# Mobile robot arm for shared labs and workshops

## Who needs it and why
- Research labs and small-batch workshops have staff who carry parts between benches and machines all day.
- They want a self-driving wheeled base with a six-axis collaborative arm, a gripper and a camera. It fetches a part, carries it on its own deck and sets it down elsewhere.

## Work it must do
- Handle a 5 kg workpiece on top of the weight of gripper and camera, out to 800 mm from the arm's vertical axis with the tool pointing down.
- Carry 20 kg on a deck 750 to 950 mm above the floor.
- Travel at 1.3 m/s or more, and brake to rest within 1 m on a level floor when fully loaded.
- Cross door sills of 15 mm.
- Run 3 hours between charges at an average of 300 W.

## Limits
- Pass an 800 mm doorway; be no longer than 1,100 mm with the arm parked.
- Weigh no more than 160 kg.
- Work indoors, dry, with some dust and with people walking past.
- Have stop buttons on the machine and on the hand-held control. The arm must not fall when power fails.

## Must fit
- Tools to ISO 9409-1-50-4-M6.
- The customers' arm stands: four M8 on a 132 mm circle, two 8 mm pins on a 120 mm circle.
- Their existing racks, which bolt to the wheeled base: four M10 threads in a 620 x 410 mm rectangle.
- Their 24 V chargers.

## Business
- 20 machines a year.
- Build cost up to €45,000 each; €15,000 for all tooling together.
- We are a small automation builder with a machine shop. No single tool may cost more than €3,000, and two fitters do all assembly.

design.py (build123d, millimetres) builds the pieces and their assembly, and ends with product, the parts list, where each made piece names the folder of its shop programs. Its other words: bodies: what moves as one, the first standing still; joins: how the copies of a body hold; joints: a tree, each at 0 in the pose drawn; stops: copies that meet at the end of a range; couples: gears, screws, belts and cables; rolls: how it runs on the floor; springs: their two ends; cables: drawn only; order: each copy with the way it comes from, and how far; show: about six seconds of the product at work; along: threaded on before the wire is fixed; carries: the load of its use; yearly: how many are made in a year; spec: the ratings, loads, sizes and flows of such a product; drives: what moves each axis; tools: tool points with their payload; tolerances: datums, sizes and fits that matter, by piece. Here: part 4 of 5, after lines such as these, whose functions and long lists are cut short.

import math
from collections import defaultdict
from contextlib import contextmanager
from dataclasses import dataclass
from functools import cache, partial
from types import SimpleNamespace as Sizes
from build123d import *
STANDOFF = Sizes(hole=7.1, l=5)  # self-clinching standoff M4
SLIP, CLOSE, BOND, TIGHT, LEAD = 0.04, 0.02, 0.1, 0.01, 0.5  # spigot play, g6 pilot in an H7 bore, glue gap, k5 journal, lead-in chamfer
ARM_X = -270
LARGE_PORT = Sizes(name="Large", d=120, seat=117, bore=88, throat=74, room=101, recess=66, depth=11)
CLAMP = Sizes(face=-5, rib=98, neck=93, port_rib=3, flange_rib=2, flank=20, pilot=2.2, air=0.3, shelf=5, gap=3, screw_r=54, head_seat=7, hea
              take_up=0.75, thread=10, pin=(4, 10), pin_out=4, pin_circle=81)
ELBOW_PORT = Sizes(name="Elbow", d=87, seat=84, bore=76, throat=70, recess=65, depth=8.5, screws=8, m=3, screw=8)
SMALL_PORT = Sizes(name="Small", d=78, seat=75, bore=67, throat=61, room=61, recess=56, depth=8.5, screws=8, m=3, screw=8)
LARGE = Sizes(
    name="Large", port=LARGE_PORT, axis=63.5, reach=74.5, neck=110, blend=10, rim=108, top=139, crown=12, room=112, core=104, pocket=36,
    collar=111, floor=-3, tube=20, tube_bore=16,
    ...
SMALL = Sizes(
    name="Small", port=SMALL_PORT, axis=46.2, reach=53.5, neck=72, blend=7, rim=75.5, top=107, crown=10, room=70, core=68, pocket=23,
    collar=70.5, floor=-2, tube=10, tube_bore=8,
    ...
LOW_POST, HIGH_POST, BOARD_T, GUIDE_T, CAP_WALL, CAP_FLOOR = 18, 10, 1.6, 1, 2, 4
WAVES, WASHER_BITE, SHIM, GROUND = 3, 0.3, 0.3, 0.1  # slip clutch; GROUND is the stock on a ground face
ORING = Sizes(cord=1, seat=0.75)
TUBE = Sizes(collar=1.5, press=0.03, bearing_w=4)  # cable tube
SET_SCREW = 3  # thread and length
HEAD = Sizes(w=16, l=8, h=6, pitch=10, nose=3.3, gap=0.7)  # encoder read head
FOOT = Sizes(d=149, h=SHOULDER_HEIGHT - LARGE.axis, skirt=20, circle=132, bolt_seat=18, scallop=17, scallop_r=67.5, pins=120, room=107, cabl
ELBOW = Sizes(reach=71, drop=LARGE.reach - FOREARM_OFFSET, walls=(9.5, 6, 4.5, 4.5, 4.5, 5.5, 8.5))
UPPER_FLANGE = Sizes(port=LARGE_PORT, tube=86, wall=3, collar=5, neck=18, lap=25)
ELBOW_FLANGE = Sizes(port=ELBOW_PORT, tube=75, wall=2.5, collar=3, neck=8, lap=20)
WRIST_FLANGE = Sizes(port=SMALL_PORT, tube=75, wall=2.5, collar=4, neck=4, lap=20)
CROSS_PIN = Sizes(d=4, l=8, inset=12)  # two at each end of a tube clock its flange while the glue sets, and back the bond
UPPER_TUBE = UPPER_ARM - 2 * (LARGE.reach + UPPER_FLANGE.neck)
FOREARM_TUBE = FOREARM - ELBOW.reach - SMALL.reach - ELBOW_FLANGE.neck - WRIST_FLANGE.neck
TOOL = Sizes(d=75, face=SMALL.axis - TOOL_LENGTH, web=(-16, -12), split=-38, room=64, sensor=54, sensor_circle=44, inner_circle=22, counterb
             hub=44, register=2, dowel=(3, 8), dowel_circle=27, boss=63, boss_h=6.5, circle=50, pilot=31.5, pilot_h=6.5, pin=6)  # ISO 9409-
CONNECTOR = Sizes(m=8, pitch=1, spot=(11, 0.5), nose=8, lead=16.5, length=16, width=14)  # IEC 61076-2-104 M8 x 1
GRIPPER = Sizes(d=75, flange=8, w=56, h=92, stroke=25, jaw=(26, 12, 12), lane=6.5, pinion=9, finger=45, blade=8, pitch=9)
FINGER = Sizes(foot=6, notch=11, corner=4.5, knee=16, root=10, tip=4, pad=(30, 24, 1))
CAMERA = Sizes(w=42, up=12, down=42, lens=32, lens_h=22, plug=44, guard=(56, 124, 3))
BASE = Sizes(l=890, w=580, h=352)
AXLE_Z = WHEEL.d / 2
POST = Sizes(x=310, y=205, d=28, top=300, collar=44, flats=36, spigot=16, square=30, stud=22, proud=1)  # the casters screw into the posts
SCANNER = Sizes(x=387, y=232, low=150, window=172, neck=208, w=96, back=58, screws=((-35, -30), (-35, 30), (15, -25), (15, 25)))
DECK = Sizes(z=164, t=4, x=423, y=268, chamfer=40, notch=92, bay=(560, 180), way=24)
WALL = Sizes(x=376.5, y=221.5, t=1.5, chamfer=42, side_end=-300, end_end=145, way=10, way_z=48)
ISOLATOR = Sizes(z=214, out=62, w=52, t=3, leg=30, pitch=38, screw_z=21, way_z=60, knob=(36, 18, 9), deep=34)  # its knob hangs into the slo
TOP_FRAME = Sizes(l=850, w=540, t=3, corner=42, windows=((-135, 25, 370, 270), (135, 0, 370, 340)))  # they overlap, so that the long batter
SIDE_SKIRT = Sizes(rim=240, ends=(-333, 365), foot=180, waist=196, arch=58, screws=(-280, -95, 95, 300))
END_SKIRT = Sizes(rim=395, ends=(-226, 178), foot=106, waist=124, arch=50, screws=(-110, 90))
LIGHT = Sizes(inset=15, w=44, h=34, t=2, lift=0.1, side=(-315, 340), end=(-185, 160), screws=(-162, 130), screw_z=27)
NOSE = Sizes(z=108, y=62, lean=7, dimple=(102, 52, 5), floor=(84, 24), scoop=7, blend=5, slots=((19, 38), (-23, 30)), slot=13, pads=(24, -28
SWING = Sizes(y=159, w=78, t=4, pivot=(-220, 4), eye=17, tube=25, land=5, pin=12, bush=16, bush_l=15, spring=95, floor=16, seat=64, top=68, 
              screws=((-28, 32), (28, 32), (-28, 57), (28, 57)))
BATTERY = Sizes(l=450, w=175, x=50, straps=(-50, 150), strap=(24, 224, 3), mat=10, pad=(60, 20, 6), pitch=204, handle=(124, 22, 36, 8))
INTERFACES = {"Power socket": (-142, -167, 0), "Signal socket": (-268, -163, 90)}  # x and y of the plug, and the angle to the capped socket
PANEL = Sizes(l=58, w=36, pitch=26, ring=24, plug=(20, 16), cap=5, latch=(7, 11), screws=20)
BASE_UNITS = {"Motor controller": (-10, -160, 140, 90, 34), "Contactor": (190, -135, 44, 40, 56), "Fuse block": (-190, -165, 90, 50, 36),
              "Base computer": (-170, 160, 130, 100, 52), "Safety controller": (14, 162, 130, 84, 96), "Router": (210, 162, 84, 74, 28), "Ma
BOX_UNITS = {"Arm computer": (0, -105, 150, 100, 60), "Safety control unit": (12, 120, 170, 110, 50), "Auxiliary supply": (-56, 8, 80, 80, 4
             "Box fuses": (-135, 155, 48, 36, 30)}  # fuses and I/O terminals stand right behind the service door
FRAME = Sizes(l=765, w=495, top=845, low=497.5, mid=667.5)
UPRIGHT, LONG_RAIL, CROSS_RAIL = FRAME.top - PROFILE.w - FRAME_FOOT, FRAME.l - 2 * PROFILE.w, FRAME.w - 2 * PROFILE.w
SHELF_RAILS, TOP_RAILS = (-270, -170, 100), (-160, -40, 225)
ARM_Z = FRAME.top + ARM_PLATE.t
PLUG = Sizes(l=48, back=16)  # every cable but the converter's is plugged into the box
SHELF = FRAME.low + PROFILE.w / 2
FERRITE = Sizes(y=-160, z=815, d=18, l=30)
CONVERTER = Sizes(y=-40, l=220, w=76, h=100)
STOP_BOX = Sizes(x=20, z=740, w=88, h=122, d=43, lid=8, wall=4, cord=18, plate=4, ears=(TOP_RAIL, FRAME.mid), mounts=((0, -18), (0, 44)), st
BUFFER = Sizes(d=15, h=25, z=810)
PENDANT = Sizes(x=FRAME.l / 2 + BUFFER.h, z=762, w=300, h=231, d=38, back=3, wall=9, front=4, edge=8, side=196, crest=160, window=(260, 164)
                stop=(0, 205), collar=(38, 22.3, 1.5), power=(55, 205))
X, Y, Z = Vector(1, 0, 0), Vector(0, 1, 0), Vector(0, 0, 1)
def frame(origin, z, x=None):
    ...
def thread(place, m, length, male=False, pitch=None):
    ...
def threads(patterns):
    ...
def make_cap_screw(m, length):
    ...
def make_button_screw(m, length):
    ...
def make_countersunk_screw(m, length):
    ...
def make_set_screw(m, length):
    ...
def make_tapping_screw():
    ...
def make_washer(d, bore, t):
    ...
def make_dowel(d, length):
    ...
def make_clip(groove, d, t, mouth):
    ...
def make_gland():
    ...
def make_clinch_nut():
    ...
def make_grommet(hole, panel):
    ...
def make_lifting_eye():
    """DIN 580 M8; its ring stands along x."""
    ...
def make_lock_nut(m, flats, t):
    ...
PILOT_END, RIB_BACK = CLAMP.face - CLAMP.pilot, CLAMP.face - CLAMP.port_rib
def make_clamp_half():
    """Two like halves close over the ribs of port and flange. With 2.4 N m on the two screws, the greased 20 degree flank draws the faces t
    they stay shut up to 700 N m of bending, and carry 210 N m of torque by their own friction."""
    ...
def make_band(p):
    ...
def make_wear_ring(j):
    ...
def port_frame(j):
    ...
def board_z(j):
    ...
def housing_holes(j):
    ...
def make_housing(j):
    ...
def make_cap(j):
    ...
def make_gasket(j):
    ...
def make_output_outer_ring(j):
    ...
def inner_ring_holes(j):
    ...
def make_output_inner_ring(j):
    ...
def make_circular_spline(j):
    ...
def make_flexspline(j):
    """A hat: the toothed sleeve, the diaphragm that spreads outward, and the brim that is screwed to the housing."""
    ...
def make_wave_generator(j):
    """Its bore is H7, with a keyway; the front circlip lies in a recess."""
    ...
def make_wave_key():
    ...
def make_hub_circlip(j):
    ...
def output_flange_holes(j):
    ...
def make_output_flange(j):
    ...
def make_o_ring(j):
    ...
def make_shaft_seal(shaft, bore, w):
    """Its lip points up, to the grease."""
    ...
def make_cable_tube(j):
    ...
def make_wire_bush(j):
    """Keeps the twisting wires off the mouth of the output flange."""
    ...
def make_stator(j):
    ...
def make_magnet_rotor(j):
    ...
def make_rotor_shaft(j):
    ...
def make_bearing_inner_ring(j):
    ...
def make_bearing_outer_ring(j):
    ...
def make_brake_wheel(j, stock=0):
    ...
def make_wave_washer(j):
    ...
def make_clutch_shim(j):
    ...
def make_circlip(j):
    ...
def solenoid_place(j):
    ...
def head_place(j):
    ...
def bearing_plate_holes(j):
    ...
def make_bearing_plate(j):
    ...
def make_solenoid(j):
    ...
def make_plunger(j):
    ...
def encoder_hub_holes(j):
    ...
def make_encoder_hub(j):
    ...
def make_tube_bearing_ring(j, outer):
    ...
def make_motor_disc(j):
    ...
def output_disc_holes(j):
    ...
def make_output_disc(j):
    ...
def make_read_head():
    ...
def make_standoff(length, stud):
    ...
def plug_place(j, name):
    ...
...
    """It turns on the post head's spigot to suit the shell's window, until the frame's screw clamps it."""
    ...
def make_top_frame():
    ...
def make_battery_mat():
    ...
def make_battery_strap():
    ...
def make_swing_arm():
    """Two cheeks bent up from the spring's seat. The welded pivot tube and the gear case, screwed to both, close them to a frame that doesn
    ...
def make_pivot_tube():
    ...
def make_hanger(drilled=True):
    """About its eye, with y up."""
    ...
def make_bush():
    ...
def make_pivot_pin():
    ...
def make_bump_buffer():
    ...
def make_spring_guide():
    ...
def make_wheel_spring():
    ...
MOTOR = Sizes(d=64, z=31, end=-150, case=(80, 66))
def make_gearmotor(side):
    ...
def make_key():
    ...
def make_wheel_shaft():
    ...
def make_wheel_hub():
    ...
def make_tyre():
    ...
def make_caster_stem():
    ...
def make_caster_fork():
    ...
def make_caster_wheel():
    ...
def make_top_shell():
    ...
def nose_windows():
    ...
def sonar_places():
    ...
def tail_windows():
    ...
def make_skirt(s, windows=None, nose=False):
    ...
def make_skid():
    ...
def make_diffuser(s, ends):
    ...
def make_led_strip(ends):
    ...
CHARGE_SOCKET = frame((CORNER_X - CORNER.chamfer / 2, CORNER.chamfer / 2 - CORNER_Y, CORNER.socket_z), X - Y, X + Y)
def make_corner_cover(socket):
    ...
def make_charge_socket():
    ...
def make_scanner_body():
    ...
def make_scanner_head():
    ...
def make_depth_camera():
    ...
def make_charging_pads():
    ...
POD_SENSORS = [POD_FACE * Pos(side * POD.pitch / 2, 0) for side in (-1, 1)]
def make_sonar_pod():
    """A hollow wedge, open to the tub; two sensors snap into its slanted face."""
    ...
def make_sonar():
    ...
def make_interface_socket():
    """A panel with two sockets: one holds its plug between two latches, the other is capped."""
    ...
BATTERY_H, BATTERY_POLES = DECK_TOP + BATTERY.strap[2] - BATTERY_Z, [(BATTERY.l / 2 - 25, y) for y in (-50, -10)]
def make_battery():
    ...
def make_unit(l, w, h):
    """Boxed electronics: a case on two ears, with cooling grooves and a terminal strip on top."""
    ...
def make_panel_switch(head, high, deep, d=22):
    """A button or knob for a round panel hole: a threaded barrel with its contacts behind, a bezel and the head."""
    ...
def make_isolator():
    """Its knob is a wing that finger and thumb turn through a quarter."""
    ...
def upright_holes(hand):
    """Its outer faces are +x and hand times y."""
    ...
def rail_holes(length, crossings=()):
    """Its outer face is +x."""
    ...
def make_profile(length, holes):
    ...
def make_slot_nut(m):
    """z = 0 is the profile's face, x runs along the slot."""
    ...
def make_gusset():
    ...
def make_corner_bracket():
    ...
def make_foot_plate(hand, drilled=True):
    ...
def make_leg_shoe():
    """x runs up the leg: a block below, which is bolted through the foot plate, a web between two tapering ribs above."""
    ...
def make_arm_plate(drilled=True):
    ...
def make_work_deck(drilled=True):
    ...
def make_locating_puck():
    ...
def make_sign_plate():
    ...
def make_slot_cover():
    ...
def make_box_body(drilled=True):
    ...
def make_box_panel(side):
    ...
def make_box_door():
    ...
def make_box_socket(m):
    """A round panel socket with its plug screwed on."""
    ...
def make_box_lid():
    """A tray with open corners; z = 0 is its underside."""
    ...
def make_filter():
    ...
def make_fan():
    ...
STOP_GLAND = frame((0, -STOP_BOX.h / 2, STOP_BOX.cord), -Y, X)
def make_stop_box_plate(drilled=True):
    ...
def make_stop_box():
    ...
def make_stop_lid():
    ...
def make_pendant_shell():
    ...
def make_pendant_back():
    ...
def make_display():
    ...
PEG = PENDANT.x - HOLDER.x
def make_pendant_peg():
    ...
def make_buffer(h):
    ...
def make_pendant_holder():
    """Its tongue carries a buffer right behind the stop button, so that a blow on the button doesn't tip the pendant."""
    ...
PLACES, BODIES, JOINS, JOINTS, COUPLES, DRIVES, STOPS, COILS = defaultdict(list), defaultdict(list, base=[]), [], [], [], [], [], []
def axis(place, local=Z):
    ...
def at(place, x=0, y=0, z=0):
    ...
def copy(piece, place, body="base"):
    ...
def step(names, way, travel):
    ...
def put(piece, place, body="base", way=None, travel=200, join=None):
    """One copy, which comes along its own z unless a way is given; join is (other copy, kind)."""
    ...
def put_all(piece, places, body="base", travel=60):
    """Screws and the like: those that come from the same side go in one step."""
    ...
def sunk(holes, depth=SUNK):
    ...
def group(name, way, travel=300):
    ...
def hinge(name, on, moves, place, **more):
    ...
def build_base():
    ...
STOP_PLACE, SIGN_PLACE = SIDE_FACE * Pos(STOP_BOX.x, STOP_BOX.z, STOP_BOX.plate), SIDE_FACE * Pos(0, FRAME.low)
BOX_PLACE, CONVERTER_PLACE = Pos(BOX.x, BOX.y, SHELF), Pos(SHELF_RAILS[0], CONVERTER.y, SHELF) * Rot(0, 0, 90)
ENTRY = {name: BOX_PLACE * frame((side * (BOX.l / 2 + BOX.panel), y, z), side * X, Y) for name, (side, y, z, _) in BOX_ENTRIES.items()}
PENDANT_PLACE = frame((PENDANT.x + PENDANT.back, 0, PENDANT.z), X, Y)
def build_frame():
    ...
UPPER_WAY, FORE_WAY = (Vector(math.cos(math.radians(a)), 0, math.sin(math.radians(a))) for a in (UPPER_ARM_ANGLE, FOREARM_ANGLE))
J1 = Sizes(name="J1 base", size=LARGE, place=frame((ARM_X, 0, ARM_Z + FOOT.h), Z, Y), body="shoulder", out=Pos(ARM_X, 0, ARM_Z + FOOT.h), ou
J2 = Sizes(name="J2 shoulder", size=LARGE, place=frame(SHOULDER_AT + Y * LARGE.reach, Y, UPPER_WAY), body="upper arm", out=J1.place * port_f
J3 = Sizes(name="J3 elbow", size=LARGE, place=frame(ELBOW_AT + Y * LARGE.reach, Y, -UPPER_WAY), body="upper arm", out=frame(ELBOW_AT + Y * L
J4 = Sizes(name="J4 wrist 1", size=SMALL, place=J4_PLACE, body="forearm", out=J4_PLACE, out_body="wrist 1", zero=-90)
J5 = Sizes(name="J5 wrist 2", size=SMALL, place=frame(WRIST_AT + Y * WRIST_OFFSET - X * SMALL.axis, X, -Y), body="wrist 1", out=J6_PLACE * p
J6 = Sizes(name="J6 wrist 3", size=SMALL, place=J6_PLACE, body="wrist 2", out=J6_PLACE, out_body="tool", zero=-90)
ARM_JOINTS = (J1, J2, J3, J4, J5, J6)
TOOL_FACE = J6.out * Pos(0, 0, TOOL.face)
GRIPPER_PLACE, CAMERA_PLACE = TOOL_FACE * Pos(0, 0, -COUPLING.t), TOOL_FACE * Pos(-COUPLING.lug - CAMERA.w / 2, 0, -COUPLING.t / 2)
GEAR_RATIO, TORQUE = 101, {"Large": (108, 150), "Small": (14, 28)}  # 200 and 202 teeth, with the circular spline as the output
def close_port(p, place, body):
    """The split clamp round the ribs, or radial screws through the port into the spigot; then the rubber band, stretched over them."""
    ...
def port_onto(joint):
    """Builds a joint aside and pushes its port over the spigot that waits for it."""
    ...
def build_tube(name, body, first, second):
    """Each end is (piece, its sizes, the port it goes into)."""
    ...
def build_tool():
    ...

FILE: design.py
def build_gripper():
    put("Dowel 6x12", TOOL_FACE * Pos(0, TOOL.circle / 2, -5.5), "tool", -Z, 40, ("Tool flange-1", "press"))
    put("Gripper coupling", TOOL_FACE, "tool", -Z, 40)
    put_all("Cap screw M6x12", [TOOL_FACE * p for p in sunk(coupling_holes()[1], 8)], "tool")
    body = copy("Gripper body", GRIPPER_PLACE, "tool")
    jaws = [copy(f"Gripper {name}", GRIPPER_PLACE * half, name) for half, name in zip(HALF_TURN, ("rear jaw", "front jaw"))]
    pinion, travel = copy("Gripper pinion", GRIPPER_PLACE, "gripper pinion"), math.radians(GRIPPER.pinion / 2)
    step([body, pinion, *jaws], -Z, 60)
    put_all("Cap screw M4x16", [GRIPPER_PLACE * p for p in gripper_screws(-GRIPPER.flange)], "tool")
    for half, name, jaw in zip(HALF_TURN, ("rear jaw", "front jaw"), jaws):
        finger = put("Gripper finger", GRIPPER_PLACE * half, name, -Z, 60)
        put_all("Button screw M4x12, thread lock", [GRIPPER_PLACE * half * s for s in finger_screws(FINGER_TOP - FINGER.foot)], name)
        put("Finger pad", GRIPPER_PLACE * half * frame((FINGER_FACE, 0, FINGER_TOP - GRIPPER.finger + LEAD + FINGER.pad[0] / 2), -X, Z), name, travel=10, join=(finger, "glue"))
        JOINTS.append({"name": name, "type": "slide", "on": "tool", "moves": name, "at": at(GRIPPER_PLACE * half, 20, GRIPPER.lane, 5 - GRIPPER.h), "axis": axis(GRIPPER_PLACE * half, -X), "range": [0, GRIPPER.stroke]})
        STOPS.extend({"joint": name, "at": end, "between": [jaw, body]} for end in (0, GRIPPER.stroke))
    hinge("gripper pinion", "tool", "gripper pinion", GRIPPER_PLACE * Pos(0, 0, 20 - GRIPPER.h))
    COUPLES.append({"follows": "gripper pinion", "drive": "rear jaw", "ratio": 1 / travel, "between": [pinion, jaws[0]], "unit": True})
    COUPLES.append({"follows": "front jaw", "drive": "gripper pinion", "ratio": travel, "between": [jaws[1], pinion], "unit": True})
    DRIVES.append({"joint": "rear jaw", "by": [body, jaws[0]], "rated": 260, "peak": 370, "speed": 75, "brake": True})
    step([copy(piece, CAMERA_PLACE, "tool") for piece in ("Wrist camera", "Wrist camera back", "Wrist camera lens")], -X, 60)
    put("Camera guard", CAMERA_PLACE * frame((-CAMERA.w / 2, 0, 0), -X, -Y), "tool")
    put_all("Cap screw M4x55", [TOOL_FACE * p * Pos(0, 0, CAMERA.w + CAMERA.guard[2]) for p in camera_screws()], "tool", 80)
    put("Tool plug", J6.out * TOOL_SOCKET, "tool", travel=20)


def build_arm():
    with group("foot", Z):
        put("Arm foot", J1.out)
        put("Cable gland", J1.out * FOOT_GLAND, travel=40)
    put_all("Cap screw M8x35", [J1.out * p for p in foot_bolts()], travel=130)
    with group("arm", Z, 60):
        build_tube("Upper arm tube", "upper arm", *[("Upper arm flange", UPPER_FLANGE, joint.place * port_frame(LARGE)) for joint in (J2, J3)])
        for joint in (J2, J3, J1):
            port_onto(joint)
        with group("forearm", -Y, 40):
            build_tube("Forearm tube", "forearm", ("Forearm elbow flange", ELBOW_FLANGE, J3.out * ELBOW_END), ("Forearm wrist flange", WRIST_FLANGE, J4.place * port_frame(SMALL)))
            put("Elbow", J3.out, "forearm", -FORE_WAY)
            close_port(ELBOW_PORT, J3.out * ELBOW_END, "forearm")
            port_onto(J4)
        close_port(LARGE_PORT, J3.out, "forearm")
        with group("wrist", Y, 40):
            put("Wrist spacer", J4.out, "wrist 1")
            port_onto(J5)
            port_onto(J6)
            build_tool()
        close_port(SMALL_PORT, J4.out, "wrist 1")
    close_port(LARGE_PORT, J1.out, "base")
    put("Ferrite sleeve", Pos(ARM_X, FERRITE.y, FERRITE.z), travel=60)
    build_gripper()


build_base()
build_frame()
build_arm()


def copies(piece, shape):
    return [place * shape for place in PLACES[piece]]


# ======== Wiring

CABLES = []
RED, MINUS, SHEATH, DATA, SIGNAL = "#b3261e plastic", "black plastic", "black rubber", "white plastic", "#7d8087 plastic"


def on(body, place, *points):
    return [(body, at(place, *point)) for point in points]


def fixed(*points):
    return [("base", Vector(point)) for point in points]


def cable(d, finish, corners, bend=5):
    """A cable through (body, point) corners, which are rounded to bend diameters, or as far as there is room."""
    legs = [b - a for (_, a), (_, b) in zip(corners, corners[1:])]
    turns = [0, *(math.tan(math.radians(a.get_angle(b) / 2)) for a, b in zip(legs, legs[1:])), 0]
    room = [leg.length / max(a + b, 1e-6) for leg, a, b in zip(legs, turns, turns[1:])]
    through = [[*corners[0], legs[0].normalized()]]
    for k, (body, corner) in enumerate(corners[1:], 1):
        setback = turns[k] * min(bend * d, *room[k - 1:k + 1])
        for side, leg in zip((-1, 1), legs[k - 1:k + 1]):
            point = corner + leg.normalized() * side * setback
            if (point - through[-1][1]).length > 0.01:
                through.append([body, point, leg.normalized()])
    CABLES.append({"d": d, "finish": finish, "through": through})


def from_plug(j, name, along):
    """Up from a pin on the drive board to the level under the cap."""
    x, y, _ = at(plug_place(j, name), along)
    return [(x, y, board_z(j) + BOARD_T), (x, y, j.top - 7)]


def past_board(j, y, out):
    """From that level down past the board's flat, and round the bearing plate into the port."""
    x = j.board_flat + 2.2 * j.spread ** 2
    return [(x, y, j.top - 7), (x, y, j.plate + 11), (j.core / 2 + out * j.spread, y, j.plate)]


def tube_side(joint, plug, along, lane):
    j, socket = joint.size, "wrist power" if joint is J3 and plug == "power" else f"tube {plug}"
    return on(joint.body, joint.place, *from_plug(j, socket, along), (lane * 1.25 * j.wire, 0, j.top - 7))


def port_side(joint, plug, along, lane):
    j = joint.size
    y = {-1: 2.3, 0: 3.5, 1: -2.4}[lane] * j.wire
    way = past_board(j, y, 5)
    return on(joint.body, joint.place, *from_plug(j, f"port {plug}", along), *way, (way[-1][0], -lane * 1.25 * j.wire, j.axis))


def wire_joint(joint):
    j, body, place = joint.size, joint.body, joint.place
    for k, colour in zip((-1, 0, 1), ("#d9b310 plastic", "#2f7d3a plastic", "#2450b0 plastic")):
        way, z = past_board(j, -1.2 * k * j.phase, 2.5), j.stack[1] + j.winding / 2
        cable(j.phase, colour, on(body, place, *from_plug(j, "motor", j.pin_pitch * k), *way, (*way[-1][:2], z), (j.stator / 2 - 2.6, way[-1][1], z)))
    (x, y, _), (_, up, down), z = plug_place(j, "thermistor").position, past_board(j, -2.4 * j.phase, 2.5), z + j.phase / 2 + 0.6
    cable(1, SIGNAL, on(body, place, (x, y, board_z(j)), (x, y, up[2]), up, down, (j.core / 2 + j.spread, 0, z), (j.stator / 2 - 2.6, 0, z)))
    toward_plug = (plug_place(j, "brake").position - at(solenoid_place(j), z=-j.plate)).normalized()
    leads = [(0.9, colour, at(solenoid_place(j), z=4 + k) + toward_plug * j.solenoid / 2, at(plug_place(j, "brake"), 0.6 * k)) for k, colour in ((-1, RED), (1, MINUS))]
    leads += [(1.3, SIGNAL, at(head_place(j), 0, -HEAD.w / 2, HEAD.h / 2), plug_place(j, "motor encoder").position),
              (1.3, SIGNAL, at(head_place(j), HEAD.l / 2, 0, 1.5 * HEAD.h), plug_place(j, "output encoder").position)]
    for d, colour, start, (x, y, _) in leads:
        cable(d, colour, on(body, place, start, (x, y, start.Z), (x, y, board_z(j))))


FOOT_ENTRY = Vector(ARM_X, -48, ARM_Z + FOOT.cable_z)


def wire_arm():
    for joint in ARM_JOINTS:
        wire_joint(joint)
    for colour, *strand in ((RED, "power", 2, -1), (MINUS, "power", -2, 0), (DATA, "data", 0, 1)):
        lane, (tube, port) = strand[-1], ([side(joint, *strand) for joint in ARM_JOINTS] for side in (tube_side, port_side))
        entry = FOOT_ENTRY - Z * lane * 2.5
        for run in (tube[0] + fixed((ARM_X, lane * 2.75, entry.Z), entry), port[0] + tube[1][::-1], port[1] + port[2][::-1]):
            cable(LARGE.wire, colour, run)
        for run in (tube[2] + on("forearm", J3.out, (0, 2.5 * lane, -22), (42, 2.5 * lane, -ELBOW.drop)) + port[3][::-1], tube[3] + port[4][::-1], tube[4] + port[5][::-1],
                    tube[5] + on("tool", J6.out, (1.75 * lane, 0, TOOL.web[0]))):
            cable(SMALL.wire, colour, run)
    socket = J6.out * TOOL_SOCKET
    out = TOOL.d / 2 - CONNECTOR.spot[1]
    cable(3, SIGNAL, on("tool", socket, (0, 0, TOOL.sensor / 2 - out), (0, 0, -6)))
    cable(3, SHEATH, on("tool", socket, (CONNECTOR.length, 0, CONNECTOR.lead)) + on("tool", GRIPPER_PLACE, (0, out + CONNECTOR.lead, -28), (0, 24, -28)))
    cable(3, SHEATH, on("tool", socket, (3, CONNECTOR.width / 2, CONNECTOR.lead)) + on("tool", CAMERA_PLACE, (0, out + CONNECTOR.lead, 30), (0, CAMERA.w / 2 - 2, 30)))


def terminal(unit, along):
    """A point on the terminal strip of boxed electronics."""
    return at(PLACES[unit][0], along, 0, {**BASE_UNITS, **BOX_UNITS}[unit][-1])


def hop(d, finish, start, end, z, *between):
    """From one terminal up to a level, across, and down onto another."""
    cable(d, finish, fixed(start, *[(x, y, z) for x, y, *_ in (start, *between, end)], end))


def drop(d, finish, start, z, *way):
    """From a terminal up to a level, across, and down into a way; a point of two numbers lies on that level."""
    level = [p for p in way if len(tuple(p)) == 2]
    cable(d, finish, fixed(start, *[(x, y, z) for x, y, *_ in (start, *level, way[len(level)])], *way[len(level):]))

def wire_base():
    fuses, drives, safety, computer = (partial(terminal, unit) for unit in ("Fuse block", "Motor controller", "Safety controller", "Base computer"))
    first, second = (partial(at, place, z=BASE_UNITS["Contactor"][-1]) for place in PLACES["Contactor"])
    plus, minus = (at(PLACES["Battery"][0], *pole, BATTERY_H + 10) for pole in BATTERY_POLES)
    hop(6, RED, plus, terminal("Main fuse", -12), 230)
    feeds = [(at(way, z=-40), at(way, z=ISOLATOR.out), at(ISOLATOR_SEAT, ISOLATOR.out, y, ISOLATOR.deep)) for way, y in zip(ISOLATOR_WAYS, (6, -6))]
    level = ISOLATOR.z + ISOLATOR.way_z
    for start, between, feed in ((terminal("Main fuse", 12), [], feeds[0]), (fuses(36), [(-120, -118), (255, -105)], feeds[1])):
        cable(6, RED, fixed(start, *[(x, y, level) for x, y, *_ in (start, *between)], *feed))
    hop(6, MINUS, minus, fuses(29), 232, (-100, -60))
    hop(6, RED, fuses(22), first(-12), 262)
    hop(6, RED, first(12), second(12), 250)
    hop(6, RED, second(-12), drives(60), 248)
    hop(6, MINUS, fuses(15), drives(50), 244, (-80, -192))
    (px, py, *_), (sx, sy, *_) = INTERFACES.values()
    top = POST.top + TOP_FRAME.t
    for k, colour in enumerate((RED, MINUS)):
        cable(6, colour, fixed(fuses(8 - 7 * k), fuses(8 - 7 * k) + Z * (42 + 4 * k), (px + 3.5 - 7 * k, py, top - 22 + 4 * k), (px + 3.5 - 7 * k, py, top)))
    for k, colour in ((-2.4, RED), (2.4, MINUS)):
        way = (DECK_WAYS[2][0] + k, DECK_WAYS[2][1] + k, 135)
        drop(4.5, colour, fuses(-8 + k), 254 + k, (-150, -92), (300, -80), way, at(CHARGE_SOCKET, 2 * k, -4, -60), at(CHARGE_SOCKET, 4 * k, 0, -16))
        drop(4.5, colour, fuses(-18 + k), 240, (-262, k, NOSE.z), at(NOSE_FRAME, -k))
    for k, (end, z) in enumerate(((computer(-56), 248), (safety(-42), 290), (terminal("Router", 28), 222), (drives(36), 226))):
        hop(4, SHEATH, fuses(-38.5 + 4.5 * k), end, z)
    for name, side, way, along in (("left", -1, DECK_WAYS[0], -56), ("right", 1, DECK_WAYS[1], -38)):
        power, encoder = (6, SHEATH, drives(along + 4), 5.8), (4, SIGNAL, drives(along - 2), 0.3)
        speed, brake = (3, SIGNAL, safety(-14 + 2 * side), -3.7), (3, SHEATH, safety(-52 + 2 * side), -7.2)
        for d, finish, start, shift in (power, encoder, speed, brake):
            motor, slant = Vector(way[0] + shift, side * SWING.y, AXLE_Z + MOTOR.z), Vector(0, -side * 0.6, 0.8)
            cable(d, finish, fixed(start, start + Z * 26, (motor.X, way[1], start.Z + 26), motor + slant * 70) + [(f"{name} swing arm", motor + slant * MOTOR.d / 2)])
    hop(3, SIGNAL, safety(48), drives(20), 286)
    hop(4, SIGNAL, computer(56), drives(0), 240)
    hop(4, SIGNAL, computer(48), safety(-36), 284)
    hop(4, SIGNAL, computer(40), terminal("Router", -28), 246, (-60, 98), (90, 98))
    for k, start in enumerate((safety(-30), computer(-30))):
        cable(4, SIGNAL, fixed(start, (start.X, start.Y, 280), (sx + 3 - 6 * k, sy, 280), (sx + 3 - 6 * k, sy, top)))
    for k, camera in enumerate(DEPTH_CAMERAS):
        back = (NOSE_FRAME * camera).position
        drop(4, SIGNAL, computer(-48 + 8 * k), 238, (-255, back.Y, back.Z), back)
    for along, x, sonar in zip((-24, -20, 53, 57), (-228, -234, -234, -228), (pod * seat for pod in PODS for seat in POD_SENSORS)):
        inside = at(sonar, z=-60)
        drop(2.5, SIGNAL, safety(along), 277, (x, inside.Y, inside.Z), inside, at(sonar, z=-16))
    for k, (half, scanner) in enumerate(zip(HALF_TURN, SCANNERS)):
        drop(4, SIGNAL, safety(42 - 69 * k), 281, at(scanner, -SCANNER.back - 22, -30, 235), at(scanner, -SCANNER.back, -30, 235))
        hop(3, SIGNAL, safety(34 + 4 * k), (first, second)[k](0), 288)
        for n, hole in enumerate(half * way for way in LIGHT_WAYS):
            for lane, colour in ((-1.7, RED), (0, DATA), (1.7, MINUS)):
                drop(1.6, colour, safety(7 + 6 * n - 16 * k + lane), 295 + lane, *[at(hole, lane, *p) for p in ((1, -18), (1, 7), (-13, 1.9), (29 - WALL.way_z, 1))])
    for k, place in enumerate(sonar_places()):
        sonar, (x, y) = END_FRAME * LEAN * place, DECK_WAYS[2 + k // 2]
        drop(2.5, SIGNAL, safety(18 + 4 * k), 276, (x + 7, y - 3 + 6 * (k % 2), at(sonar, z=-36).Z), at(sonar, z=-36), at(sonar, z=-16))


def into_box(entry):
    """The last corners of a cable that ends in its plug."""
    return at(ENTRY[entry], z=PLUG.l + 45), at(ENTRY[entry], z=PLUG.l)


def in_box(d, finish, entry, end, pin=0):
    """From the back of a socket across the box, and down onto a terminal."""
    start = at(ENTRY[entry], pin, z=-PLUG.back)
    cable(d, finish, fixed(start, at(ENTRY[entry], pin, z=-40), (end.X, end.Y, start.Z), end))


def wire_frame():
    computer, safety, supply, absorber, fuses = (partial(terminal, unit) for unit in BOX_UNITS)
    lying = BASE.h + 5
    power, signal = (Vector(x, y, BASE.h + PANEL.plug[1]) for x, y, *_ in INTERFACES.values())
    for k, colour in ((-1, RED), (1, MINUS)):
        start, end = power + Y * 4 * k, at(CONVERTER_PLACE, -85 + 8 * k, 0, CONVERTER.h)
        cable(6, colour, fixed(start, start + Z * 45, (-30, -200 + 8 * k, lying), (90 - 14 * k, -170, lying), (20, -90 - 7 * k, lying), (-322, end.Y, 420), (-322, end.Y, end.Z + 40), end + Z * 40, end), 8)
    gland = ENTRY["converter"].position
    start, end = at(CONVERTER_PLACE, gland.Y - CONVERTER.y, 0, CONVERTER.h), fuses(10)
    cable(7.5, SHEATH, fixed(start, (start.X, start.Y, gland.Z), (end.X, start.Y, gland.Z), (end.X, end.Y, gland.Z), end), 3.7)
    cable(7.5, SHEATH, fixed(FOOT_ENTRY, (ARM_X, FERRITE.y, FOOT_ENTRY.Z), (ARM_X, FERRITE.y, 770), *into_box("arm")), 3.7)
    cable(6, SHEATH, fixed(signal, signal + Z * 70, (-170, -110, 440), (-90, -130, lying + 8), (90, -195, 425), (200, -185, lying), (285, -150, lying), (240, -125, 540), *into_box("base")), 7)
    cable(5, SHEATH, fixed(at(STOP_PLACE, 0, STOP_BOX.reset - 10, STOP_BOX.cord), at(STOP_PLACE * STOP_GLAND, z=40), (-45, -262, 470), (-75, -222, lying), (0, -225, 400), (150, -120, 420), (225, -75, 500), *into_box("stop box")), 8)
    cable(3, SIGNAL, on("base", STOP_PLACE, (0, STOP_BOX.reset + 10, 18), (0, STOP_BOX.stop - 10, 18)))
    cable(6, SHEATH, fixed(at(PENDANT_PLACE, 0, PENDANT.window_z - 45, 16), at(PENDANT_PLACE, 0, -110, 16), (415, -70, FRAME.low + 8), (300, -50, FRAME.low + 8), *into_box("pendant")), 7)
    for (x, y), d in ((PENDANT.stop, 22), (PENDANT.power, 16)):
        cable(2.5, SIGNAL, on("base", PENDANT_PLACE, (x, y - d / 2 + 1, 17), (x, PENDANT.window_z + 45, 17)))
    in_box(7, SHEATH, "arm", safety(-74))
    for entry, along in (("base", 74), ("stop box", 60), ("pendant", 46)):
        in_box(4, SIGNAL, entry, safety(along), -2.5)
    in_box(4, SHEATH, "pendant", computer(60), 2.5)
    hop(7, SHEATH, fuses(-14), safety(-56), SHELF + 90)
    hop(5, SHEATH, fuses(-4), supply(-14), SHELF + 76)
    hop(5, SHEATH, safety(-30), supply(26), SHELF + 76)
    hop(5, SHEATH, safety(20), absorber(-20), SHELF + 76)
    hop(3, SIGNAL, safety(32), absorber(0), SHELF + 76)
    hop(4, SHEATH, supply(0), computer(-56), SHELF + 82)
    hop(4, SIGNAL, safety(0), computer(0), SHELF + 82)
    hop(3, SHEATH, supply(-26), at(PLACES["Fan"][0], 0, 42, -10), SHELF + 112)


wire_base()
wire_frame()
wire_arm()

if __name__ == "__main__":
    assembly = Compound(children=[
        *copies("Chassis deck", make_chassis_deck()),  # Chassis deck
        *copies("Hanger", make_hanger()),  # Hanger
        *copies("Tub", make_tub()),  # Tub
        *copies("Clinch nut M4", make_clinch_nut()),  # Clinch nut M4
        *copies("Load post", make_load_post()),  # Load post
        *copies("End plate", make_end_plate()),  # End plate
        *copies("Bay wall", make_bay_wall()),  # Bay wall
        *copies("Deck grommet", make_grommet(DECK.way, DECK.t)),  # Deck grommet
        *copies("Wall grommet", make_grommet(WALL.way, WALL.t)),  # Wall grommet
        *copies("Clinch standoff M4", make_washer(STANDOFF.hole, 4, STANDOFF.l)),  # Clinch standoff M4
        *copies("Depth camera", make_depth_camera()),  # Depth camera
        *copies("Charging pads", make_charging_pads()),  # Charging pads
        *copies("Ultrasonic pod", make_sonar_pod()),  # Ultrasonic pod
        *copies("Spring guide", make_spring_guide()),  # Spring guide
        *copies("Bump buffer", make_bump_buffer()),  # Bump buffer
        *copies("Wheel spring", make_wheel_spring()),  # Wheel spring
        *copies("Swing arm", make_swing_arm()),  # Swing arm
        *copies("Pivot tube", make_pivot_tube()),  # Pivot tube
        *copies("Pivot bush", make_bush()),  # Pivot bush
        *copies("Left gearmotor", make_gearmotor(-1)),  # Left gearmotor
        *copies("Left gearmotor shaft", make_wheel_shaft()),  # Left gearmotor shaft
        *copies("Wheel key", make_key()),  # Wheel key
        *copies("Wheel hub", make_wheel_hub()),  # Wheel hub
        *copies("Tyre", make_tyre()),  # Tyre
        *copies("Large washer M6", make_washer(22, 6.4, 1.6)),  # Large washer M6
        *copies("Pivot pin", make_pivot_pin()),  # Pivot pin
        *copies("Pivot clip", make_clip(9, 18.5, 1.1, 7.6)),  # Pivot clip
        *copies("Right gearmotor", make_gearmotor(1)),  # Right gearmotor
        *copies("Right gearmotor shaft", make_wheel_shaft()),  # Right gearmotor shaft
        *copies("Caster stem", make_caster_stem()),  # Caster stem
        *copies("Caster fork", make_caster_fork()),  # Caster fork
        *copies("Caster wheel", make_caster_wheel()),  # Caster wheel
        *copies("Isolator bracket", make_isolator_bracket()),  # Isolator bracket
        *copies("Battery isolator", make_isolator()),  # Battery isolator
        *copies("Lock nut M22", make_lock_nut(22, 26, 4)),  # Lock nut M22
        *copies("Battery mat", make_battery_mat()),  # Battery mat
        *copies("Battery side pad", make_pad(*BATTERY.pad)),  # Battery side pad
        *copies("Battery", make_battery()),  # Battery
        *copies("Battery strap", make_battery_strap()),  # Battery strap
        *copies("Motor controller", make_unit(*BASE_UNITS["Motor controller"][2:])),  # Motor controller
        *copies("Contactor", make_unit(*BASE_UNITS["Contactor"][2:])),  # Contactor
        *copies("Fuse block", make_unit(*BASE_UNITS["Fuse block"][2:])),  # Fuse block
        *copies("Base computer", make_unit(*BASE_UNITS["Base computer"][2:])),  # Base computer
        *copies("Safety controller", make_unit(*BASE_UNITS["Safety controller"][2:])),  # Safety controller
        *copies("Router", make_unit(*BASE_UNITS["Router"][2:])),  # Router
        *copies("Main fuse", make_unit(*BASE_UNITS["Main fuse"][2:])),  # Main fuse
        *copies("Side skirt", make_skirt(SIDE_SKIRT)),  # Side skirt
        *copies("Rear skirt", make_skirt(END_SKIRT, tail_windows())),  # Rear skirt
        *copies("Skid plate", make_skid()),  # Skid plate
        *copies("Side LED strip", make_led_strip(LIGHT.side)),  # Side LED strip
        *copies("Side light diffuser", make_diffuser(SIDE_SKIRT, LIGHT.side)),  # Side light diffuser
        *copies("End LED strip", make_led_strip(LIGHT.screws)),  # End LED strip
        *copies("End light diffuser", make_diffuser(END_SKIRT, LIGHT.end)),  # End light diffuser
        *copies("Charging corner", make_corner_cover(socket=True)),  # Charging corner
        *copies("Ultrasonic sensor", make_sonar()),  # Ultrasonic sensor
        *copies("Front skirt", make_skirt(END_SKIRT, nose_windows(), nose=True)),  # Front skirt
        *copies("Plain corner", make_corner_cover(socket=False)),  # Plain corner
        *copies("Charge socket", make_charge_socket()),  # Charge socket
        *copies("Tapping screw", make_tapping_screw()),  # Tapping screw
        *copies("Top frame", make_top_frame()),  # Top frame
        *copies("Scanner case", make_scanner_body()),  # Scanner case
        *copies("Laser scanner head", make_scanner_head()),  # Laser scanner head
        *copies("Power socket", make_interface_socket()),  # Power socket
        *copies("Signal socket", make_interface_socket()),  # Signal socket
        *copies("Post head", make_post_head()),  # Post head
        *copies("Top shell", make_top_shell()),  # Top shell
        *copies("Post pad", make_post_pad()),  # Post pad
        *copies("Foot plate A", make_foot_plate(1)),  # Foot plate A
        *copies("Upright A", make_profile(UPRIGHT, upright_holes(1))),  # Upright A
        *copies("Slot nut M8", make_slot_nut(8)),  # Slot nut M8
        *copies("Foot plate B", make_foot_plate(-1)),  # Foot plate B
        *copies("Upright B", make_profile(UPRIGHT, upright_holes(-1))),  # Upright B
        *copies("Cross rail", make_profile(CROSS_RAIL, rail_holes(CROSS_RAIL))),  # Cross rail
        *copies("Low rail", make_profile(LONG_RAIL, rail_holes(LONG_RAIL, SHELF_RAILS))),  # Low rail
        *copies("Slot nut M5", make_slot_nut(5)),  # Slot nut M5
        *copies("Middle rail", make_profile(LONG_RAIL, rail_holes(LONG_RAIL))),  # Middle rail
        *copies("Corner bracket", make_corner_bracket()),  # Corner bracket
        *copies("Leg shoe", make_leg_shoe()),  # Leg shoe
        *copies("Lock nut M8", make_lock_nut(8, 13, 9.2)),  # Lock nut M8
        *copies("Converter", make_unit(CONVERTER.l, CONVERTER.w, CONVERTER.h)),  # Converter
        *copies("Control box body", make_box_body()),  # Control box body
        *copies("Control box rear end", make_box_panel(1)),  # Control box rear end
        *copies("Control box front end", make_box_panel(-1)),  # Control box front end
        *copies("Cable gland", make_gland()),  # Cable gland
        *copies("Box socket", make_box_socket(16)),  # Box socket
        *copies("Arm socket", make_box_socket(22)),  # Arm socket
        *copies("Lock nut M16", make_lock_nut(16, 19, 3)),  # Lock nut M16
        *copies("Fan", make_fan()),  # Fan
        *copies("Air filter", make_filter()),  # Air filter
        *copies("Arm computer", make_unit(*BOX_UNITS["Arm computer"][2:])),  # Arm computer
        *copies("Safety control unit", make_unit(*BOX_UNITS["Safety control unit"][2:])),  # Safety control unit
        *copies("Auxiliary supply", make_unit(*BOX_UNITS["Auxiliary supply"][2:])),  # Auxiliary supply
        *copies("Energy absorber", make_unit(*BOX_UNITS["Energy absorber"][2:])),  # Energy absorber
        *copies("Box fuses", make_unit(*BOX_UNITS["Box fuses"][2:])),  # Box fuses
        *copies("Control box lid", make_box_lid()),  # Control box lid
        *copies("Control box door", make_box_door()),  # Control box door
        *copies("Top rail", make_profile(FRAME.l, rail_holes(FRAME.l, TOP_RAILS))),  # Top rail
        *copies("Gusset", make_gusset()),  # Gusset
        *copies("Lifting eye M8", make_lifting_eye()),  # Lifting eye M8
        *copies("Slot cover", make_slot_cover()),  # Slot cover
        *copies("Arm plate", make_arm_plate()),  # Arm plate
        *copies("Dowel 8x20", make_dowel(8, 20)),  # Dowel 8x20
        *copies("Work deck", make_work_deck()),  # Work deck
        *copies("Locating puck", make_locating_puck()),  # Locating puck
        *copies("Sign plate", make_sign_plate()),  # Sign plate
        *copies("Stop box plate", make_stop_box_plate()),  # Stop box plate
        *copies("Stop box", make_stop_box()),  # Stop box
        *copies("Stop box lid", make_stop_lid()),  # Stop box lid
        *copies("Emergency stop button", make_panel_switch(40, 28, 42)),  # Emergency stop button
        *copies("Reset button", make_panel_switch(20, 10, 36)),  # Reset button
        *copies("Pendant holder", make_pendant_holder()),  # Pendant holder
        *copies("Pendant shell", make_pendant_shell()),  # Pendant shell
        *copies("Touch display", make_display()),  # Touch display
        *copies("Stop button collar", make_washer(*PENDANT.collar)),  # Stop button collar
        *copies("Pendant stop button", make_panel_switch(30, 18, 30)),  # Pendant stop button
        *copies("Power button", make_panel_switch(14, 5, 24, 16)),  # Power button
        *copies("Pendant back", make_pendant_back()),  # Pendant back
        *copies("Pendant peg", make_pendant_peg()),  # Pendant peg
        *copies("Pendant buffer", make_buffer(BUFFER.h)),  # Pendant buffer
        *copies("Holder buffer", make_buffer(PEG)),  # Holder buffer
        *copies("Arm foot", make_foot()),  # Arm foot
        *copies("Upper arm tube", make_tube(UPPER_FLANGE, UPPER_TUBE)),  # Upper arm tube
        *copies("Upper arm flange", make_tube_flange(UPPER_FLANGE)),  # Upper arm flange
        *copies("Dowel 4x8", make_dowel(CROSS_PIN.d, CROSS_PIN.l)),  # Dowel 4x8
        *copies("Dowel 4x10", make_dowel(*CLAMP.pin)),  # Dowel 4x10
        *copies("Port clamp half", make_clamp_half()),  # Port clamp half
        *copies("Large joint housing", make_housing(LARGE)),  # Large joint housing
        *copies("Large motor stator", make_stator(LARGE)),  # Large motor stator
        *copies("Large rotor shaft", make_rotor_shaft(LARGE)),  # Large rotor shaft
        *copies("Large motor rotor", make_magnet_rotor(LARGE)),  # Large motor rotor
        *copies("Large brake wheel", make_brake_wheel(LARGE)),  # Large brake wheel
        *copies("Large wave washer", make_wave_washer(LARGE)),  # Large wave washer
        *copies("Large clutch shim", make_clutch_shim(LARGE)),  # Large clutch shim
        *copies("Large circlip", make_circlip(LARGE)),  # Large circlip
        *copies("Large rotor bearing inner ring", make_bearing_inner_ring(LARGE)),  # Large rotor bearing inner ring
        *copies("Large rotor bearing outer ring", make_bearing_outer_ring(LARGE)),  # Large rotor bearing outer ring
        *copies("Large bearing plate", make_bearing_plate(LARGE)),  # Large bearing plate
        *copies("Large rear shaft seal", make_shaft_seal(LARGE.journal, LARGE.lip, LARGE.seal_w)),  # Large rear shaft seal
        *copies("Long standoff", make_standoff(LOW_POST, 12)),  # Long standoff
        *copies("Large wave generator", make_wave_generator(LARGE)),  # Large wave generator
        *copies("Large hub circlip", make_hub_circlip(LARGE)),  # Large hub circlip
        *copies("Wave generator key", make_wave_key()),  # Wave generator key
        *copies("Large flexspline", make_flexspline(LARGE)),  # Large flexspline
        *copies("Large circular spline", make_circular_spline(LARGE)),  # Large circular spline
        *copies("Large output bearing outer ring", make_output_outer_ring(LARGE)),  # Large output bearing outer ring
        *copies("Large output bearing inner ring", make_output_inner_ring(LARGE)),  # Large output bearing inner ring
        *copies("Large output flange", make_output_flange(LARGE)),  # Large output flange
        *copies("Large front shaft seal", make_shaft_seal(LARGE.journal, LARGE.lip, LARGE.seal_w)),  # Large front shaft seal
        *copies("Large O-ring", make_o_ring(LARGE)),  # Large O-ring
        *copies("Large cable tube", make_cable_tube(LARGE)),  # Large cable tube
        *copies("Large wire bush", make_wire_bush(LARGE)),  # Large wire bush
        *copies("Large wear ring", make_wear_ring(LARGE)),  # Large wear ring
        *copies("Large encoder hub", make_encoder_hub(LARGE)),  # Large encoder hub
        *copies("Large tube bearing inner ring", make_tube_bearing_ring(LARGE, outer=False)),  # Large tube bearing inner ring
        *copies("Large tube bearing outer ring", make_tube_bearing_ring(LARGE, outer=True)),  # Large tube bearing outer ring
        *copies("Encoder read head", make_read_head()),  # Encoder read head
        *copies("Large motor encoder disc", make_motor_disc(LARGE)),  # Large motor encoder disc
        *copies("Large output encoder disc", make_output_disc(LARGE)),  # Large output encoder disc
        *copies("Large brake solenoid", make_solenoid(LARGE)),  # Large brake solenoid
        *copies("Large brake plunger", make_plunger(LARGE)),  # Large brake plunger
        *copies("Large drive board", make_drive_board(LARGE)),  # Large drive board
        *copies("Short standoff", make_standoff(HIGH_POST, 6)),  # Short standoff
        *copies("Large wire guide", make_guide_plate(LARGE)),  # Large wire guide
        *copies("Large guide grommet", make_guide_grommet(LARGE)),  # Large guide grommet
        *copies("Large cap gasket", make_gasket(LARGE)),  # Large cap gasket
        *copies("Large cap", make_cap(LARGE)),  # Large cap
        *copies("Large seal band", make_band(LARGE_PORT)),  # Large seal band
        *copies("Forearm tube", make_tube(WRIST_FLANGE, FOREARM_TUBE)),  # Forearm tube
        *copies("Forearm elbow flange", make_tube_flange(ELBOW_FLANGE)),  # Forearm elbow flange
        *copies("Forearm wrist flange", make_tube_flange(WRIST_FLANGE)),  # Forearm wrist flange
        *copies("Elbow", make_elbow()),  # Elbow
        *copies("Elbow seal band", make_band(ELBOW_PORT)),  # Elbow seal band
        *copies("Small joint housing", make_housing(SMALL)),  # Small joint housing
        *copies("Small motor stator", make_stator(SMALL)),  # Small motor stator
        *copies("Small rotor shaft", make_rotor_shaft(SMALL)),  # Small rotor shaft
        *copies("Small motor rotor", make_magnet_rotor(SMALL)),  # Small motor rotor
        *copies("Small brake wheel", make_brake_wheel(SMALL)),  # Small brake wheel
        *copies("Small wave washer", make_wave_washer(SMALL)),  # Small wave washer
        *copies("Small clutch shim", make_clutch_shim(SMALL)),  # Small clutch shim
        *copies("Small circlip", make_circlip(SMALL)),  # Small circlip
        *copies("Small rotor bearing inner ring", make_bearing_inner_ring(SMALL)),  # Small rotor bearing inner ring
        *copies("Small rotor bearing outer ring", make_bearing_outer_ring(SMALL)),  # Small rotor bearing outer ring
        *copies("Small bearing plate", make_bearing_plate(SMALL)),  # Small bearing plate
        *copies("Small rear shaft seal", make_shaft_seal(SMALL.journal, SMALL.lip, SMALL.seal_w)),  # Small rear shaft seal
        *copies("Small wave generator", make_wave_generator(SMALL)),  # Small wave generator
        *copies("Small hub circlip", make_hub_circlip(SMALL)),  # Small hub circlip
        *copies("Small flexspline", make_flexspline(SMALL)),  # Small flexspline
        *copies("Small circular spline", make_circular_spline(SMALL)),  # Small circular spline
        *copies("Small output bearing outer ring", make_output_outer_ring(SMALL)),  # Small output bearing outer ring
        *copies("Small output bearing inner ring", make_output_inner_ring(SMALL)),  # Small output bearing inner ring
        *copies("Small output flange", make_output_flange(SMALL)),  # Small output flange
        *copies("Small front shaft seal", make_shaft_seal(SMALL.journal, SMALL.lip, SMALL.seal_w)),  # Small front shaft seal
        *copies("Small O-ring", make_o_ring(SMALL)),  # Small O-ring
        *copies("Small cable tube", make_cable_tube(SMALL)),  # Small cable tube
        *copies("Small wire bush", make_wire_bush(SMALL)),  # Small wire bush
        *copies("Small wear ring", make_wear_ring(SMALL)),  # Small wear ring
        *copies("Small encoder hub", make_encoder_hub(SMALL)),  # Small encoder hub
        *copies("Small tube bearing inner ring", make_tube_bearing_ring(SMALL, outer=False)),  # Small tube bearing inner ring
        *copies("Small tube bearing outer ring", make_tube_bearing_ring(SMALL, outer=True)),  # Small tube bearing outer ring
        *copies("Small motor encoder disc", make_motor_disc(SMALL)),  # Small motor encoder disc
        *copies("Small output encoder disc", make_output_disc(SMALL)),  # Small output encoder disc
        *copies("Small brake solenoid", make_solenoid(SMALL)),  # Small brake solenoid
        *copies("Small brake plunger", make_plunger(SMALL)),  # Small brake plunger
        *copies("Small drive board", make_drive_board(SMALL)),  # Small drive board
        *copies("Small wire guide", make_guide_plate(SMALL)),  # Small wire guide
        *copies("Small guide grommet", make_guide_grommet(SMALL)),  # Small guide grommet
        *copies("Small cap gasket", make_gasket(SMALL)),  # Small cap gasket
        *copies("Small cap", make_cap(SMALL)),  # Small cap
        *copies("Small seal band", make_band(SMALL_PORT)),  # Small seal band
        *copies("Wrist spacer", make_wrist_spacer()),  # Wrist spacer
        *copies("Tool housing", make_tool_housing()),  # Tool housing
        *copies("Tool socket", make_tool_socket()),  # Tool socket
        *copies("Tool plug", make_tool_plug()),  # Tool plug
        *copies("Dowel 3x8", make_dowel(*TOOL.dowel)),  # Dowel 3x8
        *copies("Force sensor", make_force_sensor()),  # Force sensor
        *copies("Tool flange", make_tool_flange()),  # Tool flange
        *copies("Ferrite sleeve", make_washer(FERRITE.d, 7.5, FERRITE.l)),  # Ferrite sleeve
        *copies("Dowel 6x12", make_dowel(6, 12)),  # Dowel 6x12
        *copies("Gripper coupling", make_coupling()),  # Gripper coupling
        *copies("Gripper body", make_gripper_body()),  # Gripper body
        *copies("Gripper rear jaw", make_jaw()),  # Gripper rear jaw
        *copies("Gripper front jaw", make_jaw()),  # Gripper front jaw
        *copies("Gripper pinion", make_gripper_pinion()),  # Gripper pinion
        *copies("Gripper finger", make_finger()),  # Gripper finger
        *copies("Finger pad", make_pad(*FINGER.pad)),  # Finger pad
        *copies("Wrist camera", make_camera()),  # Wrist camera
        *copies("Wrist camera back", make_camera_back()),  # Wrist camera back
        *copies("Wrist camera lens", make_lens()),  # Wrist camera lens
        *copies("Camera guard", make_camera_guard()),  # Camera guard
        *copies("Button screw M3x10", make_button_screw(3, 10)),  # Button screw M3x10
        *copies("Button screw M4x6, thread lock", make_button_screw(4, 6)),  # Button screw M4x6, thread lock
        *copies("Button screw M4x8, thread lock", make_button_screw(4, 8)),  # Button screw M4x8, thread lock
        *copies("Button screw M4x10", make_button_screw(4, 10)),  # Button screw M4x10
        *copies("Button screw M4x12, thread lock", make_button_screw(4, 12)),  # Button screw M4x12, thread lock
        *copies("Button screw M4x16", make_button_screw(4, 16)),  # Button screw M4x16
        *copies("Button screw M5x10", make_button_screw(5, 10)),  # Button screw M5x10
        *copies("Button screw M5x12", make_button_screw(5, 12)),  # Button screw M5x12
        *copies("Button screw M5x12, thread lock", make_button_screw(5, 12)),  # Button screw M5x12, thread lock
        *copies("Button screw M6x12, thread lock", make_button_screw(6, 12)),  # Button screw M6x12, thread lock
        *copies("Button screw M8x16", make_button_screw(8, 16)),  # Button screw M8x16
        *copies("Cap screw M2x16", make_cap_screw(2, 16)),  # Cap screw M2x16
        *copies("Cap screw M3x10", make_cap_screw(3, 10)),  # Cap screw M3x10
        *copies("Cap screw M3x16, thread lock", make_cap_screw(3, 16)),  # Cap screw M3x16, thread lock
        *copies("Cap screw M3x25", make_cap_screw(3, 25)),  # Cap screw M3x25
        *copies("Cap screw M4x12", make_cap_screw(4, 12)),  # Cap screw M4x12
        *copies("Cap screw M4x16", make_cap_screw(4, 16)),  # Cap screw M4x16
        *copies("Cap screw M4x16, thread lock", make_cap_screw(4, 16)),  # Cap screw M4x16, thread lock
        *copies("Cap screw M4x25, thread lock", make_cap_screw(4, 25)),  # Cap screw M4x25, thread lock
        *copies("Cap screw M4x30", make_cap_screw(4, 30)),  # Cap screw M4x30
        *copies("Cap screw M4x55", make_cap_screw(4, 55)),  # Cap screw M4x55
        *copies("Cap screw M6x12", make_cap_screw(6, 12)),  # Cap screw M6x12
        *copies("Cap screw M8x20", make_cap_screw(8, 20)),  # Cap screw M8x20
        *copies("Cap screw M8x35", make_cap_screw(8, 35)),  # Cap screw M8x35
        *copies("Cap screw M8x50", make_cap_screw(8, 50)),  # Cap screw M8x50
        *copies("Cap screw M8x80", make_cap_screw(8, 80)),  # Cap screw M8x80
        *copies("Cap screw M10x25", make_cap_screw(10, 25)),  # Cap screw M10x25
        *copies("Countersunk screw M3x8, thread lock", make_countersunk_screw(3, 8)),  # Countersunk screw M3x8, thread lock
        *copies("Countersunk screw M5x16", make_countersunk_screw(5, 16)),  # Countersunk screw M5x16
        *copies("Countersunk screw M8x25, thread lock", make_countersunk_screw(8, 25)),  # Countersunk screw M8x25, thread lock
        *copies("Set screw M3x3, thread lock", make_set_screw(SET_SCREW, SET_SCREW)),  # Set screw M3x3, thread lock
    ])


# ======== The product

ALUMINIUM, SHEET_ALUMINIUM, EXTRUDED, STEEL = "aluminium 6061-T6", "aluminium 5052-H32", "aluminium 6063-T6", "mild steel S235"
NAVY, WHITE, BLACK, ARM_GREY, CAP_BLUE, BOX_GREY = "#22384f paint", "#ebe8e0 plastic", "black paint", "#8b8a84 paint", "#8fc0e2 paint", "#6d6b64 paint"


def made(material, finish, *names, holes=(), **more):
    return {name: {"folder": name.lower().replace(" ", "_"), "material": material, "finish": finish, **({"threads": threads(holes)} if holes else {}), **more} for name in names}


def bought(name, finish, grams, material=None, holes=(), **more):
    return {"bought": name, "finish": finish, "grams": grams, **({"material": material} if material else {}), **({"threads": threads(holes)} if holes else {}), **more}


def grommet(hole, panel):
    return bought(f"cable grommet for a {hole} hole in {panel} sheet", "black rubber", hole / 10, "rubber")


def shaft_seal(shaft, bore, w):
    return bought(f"radial shaft seal G {shaft} x {bore} x {w}", "black rubber", shaft / 10, "rubber NBR")


def slip_torque(j):
    """N m: the wave washer's force, with a friction of 0.15 on the shaft's shoulder and in the circlip's groove."""
    bore = j.star_seat + 0.3
    width, mean = (j.washer - bore) / 2, (j.washer + bore) / 2
    force = 206000 * width * j.washer_t ** 3 * WAVES ** 4 * (j.washer_free - j.washer_h) / (2.4 * mean ** 3) * j.washer / bore
    return 0.15 * force * (j.rotor_seat + 2 * j.star_seat + j.groove) / 4000

def joint_pieces(j, grams, watts):
    size = j.name
    motor = f"frameless torque motor {j.stator} x {j.stack[1] - j.stack[0]:g}, 48 V {watts} W, 18 slots, 16 poles, with thermistor"
    gear = f"strain wave reducer, hat type with crossed roller bearing, size {j.gear}, ratio {GEAR_RATIO - 1}"
    support = f"thin ball bearing {j.tube} x {j.journal} x {TUBE.bearing_w}, shielded"
    solenoid = f"pin brake solenoid 48 V 2 W with return spring, clutch slips at {slip_torque(j):.2g} N m"
    return {
        **made("aluminium A356", ARM_GREY, f"{size} joint housing", holes=vars(housing_holes(j)).values(), inside="aluminium"),
        **made("aluminium 7075-T6", "aluminium", f"{size} output flange", holes=output_flange_holes(j)),
        **made(ALUMINIUM, "aluminium", f"{size} bearing plate", holes=bearing_plate_holes(j)),
        **made(ALUMINIUM, "aluminium", f"{size} cable tube"),
        **made(ALUMINIUM, "aluminium", f"{size} encoder hub", holes=encoder_hub_holes(j)),
        **made("alloy steel 42CrMo4", "steel", f"{size} rotor shaft"),
        **made("steel C45", "blackened steel", f"{size} brake wheel"),
        **made(SHEET_ALUMINIUM, "aluminium", f"{size} wire guide"),
        **made("FR4", "green plastic", f"{size} drive board"),
        **made("PA12", CAP_BLUE, f"{size} cap"),
        **made("foam", "black rubber", f"{size} cap gasket"),  # closed-cell EPDM
        **made("PTFE", "dark grey plastic", f"{size} wear ring"),
        f"{size} motor stator": bought(motor, "copper", grams[0]), f"{size} motor rotor": bought(motor, "steel", grams[1]),
        f"{size} circular spline": bought(gear, "steel", grams[2], "steel"), f"{size} flexspline": bought(gear, "steel", grams[3], "steel"),
        f"{size} wave generator": bought(gear, "steel", grams[4], "steel"),
        f"{size} output bearing outer ring": bought(gear, "steel", grams[5], "steel"), f"{size} output bearing inner ring": bought(gear, "steel", grams[6], "steel", inner_ring_holes(j)),
        f"{size} tube bearing outer ring": bought(support, "steel", j.tube / 8, "steel"), f"{size} tube bearing inner ring": bought(support, "steel", j.tube / 10, "steel"),
        f"{size} front shaft seal": shaft_seal(j.journal, j.lip, j.seal_w), f"{size} rear shaft seal": shaft_seal(j.journal, j.lip, j.seal_w),
        f"{size} rotor bearing inner ring": {"bought": f"BEARING {j.bearing}"}, f"{size} rotor bearing outer ring": {"bought": f"BEARING {j.bearing}"},
        f"{size} brake solenoid": bought(solenoid, "zinc steel", grams[7], threads=[thread(Pos(), j.solenoid_m, 6, male=True)]), f"{size} brake plunger": bought(solenoid, "steel", grams[8]),
        f"{size} wave washer": bought(f"wave spring washer {j.washer} x {j.star_seat + 0.3:g} x {j.washer_t}, {WAVES} waves, {j.washer_free} high when free", "blackened steel", grams[9], "spring steel", flexible=True),
        f"{size} clutch shim": bought(f"shim washer DIN 988 {j.star_seat} x {j.shim} x {SHIM}", "steel", grams[9] / 3, "steel"),
        f"{size} guide grommet": grommet(guide_hole(j), GUIDE_T),
        f"{size} wire bush": bought(f"flanged cable bush for a {j.tube_bore} hole", "white plastic", 0.5, "PA6"),
        f"{size} circlip": bought(f"circlip DIN 471 {j.star_seat} x {j.clip}", "blackened steel", grams[8], "spring steel", flexible=True),
        f"{size} hub circlip": bought(f"circlip DIN 471 {j.journal} x {j.hub_clip}", "blackened steel", j.journal / 14, "spring steel", flexible=True),
        f"{size} O-ring": {"bought": f"ORING {j.o_ring}x{ORING.cord}"},
        f"{size} motor encoder disc": bought(f"incremental encoder disc {j.disc}", "chrome", 4),
        f"{size} output encoder disc": bought(f"absolute encoder ring {j.disc} on a steel hub, 19 bit", "dark grey plastic", j.disc / 2, holes=output_disc_holes(j))}


def switch(name, finish, grams, m=22):
    return bought(name, finish, grams, threads=[thread(Pos(), m, 14, male=True, pitch=1.5)])


def close_bore(d, z):
    return [{"at": [0, -d / 2, z], "size": "H7"}]


def close_rib(port):
    """Both faces of a large port's rib, whose thickness sets how far the clamp closes."""
    return [{"at": at(port, 0, 1 - CLAMP.rib / 2, z), "place": 0.03} for z in (CLAMP.face, RIB_BACK)]


GEARMOTOR = "servo gear motor 24 V 250 W, right-angle, with two-channel safety encoder and spring-applied brake for emergency stops, "
SWIVEL, SAFETY_SCANNER = "swivel castor 125 with M12 stem and thread lock patch, 100 kg", "safety laser scanner 270 degrees, 24 V 6 W"
HAND, EYE = "parallel gripper, servo motor with encoder, worm gearbox, rack and pinion, 24 V, 50 mm stroke", "smart camera with 8 mm lens, RS-485 and WLAN, 24 V 4 W"

product = {
    "name": "Mobile manipulator: autonomous wheeled base with a six-axis cobot arm",
    "yearly": 20,
    "pieces": {
        **made(STEEL, BLACK, "Chassis deck", holes=deck_holes()),
        **made(STEEL, BLACK, "Load post", holes=post_holes()),
        **made(STEEL, BLACK, "Tub", "End plate", "Hanger", "Top frame", "Swing arm", "Pivot tube", "Battery strap", "Isolator bracket"),
        **made("steel DC01", BLACK, "Bay wall"),
        **made("steel C45", "blackened steel", "Post head", threads=threads(post_head_holes()) + [thread(Pos(0, 0, POST.top + TOP_FRAME.t - 4), 12, POST.stud - 4, male=True)]),
        **made("steel C45", "blackened steel", "Pivot pin"),
        **made(STEEL, "blackened steel", "Post pad"),
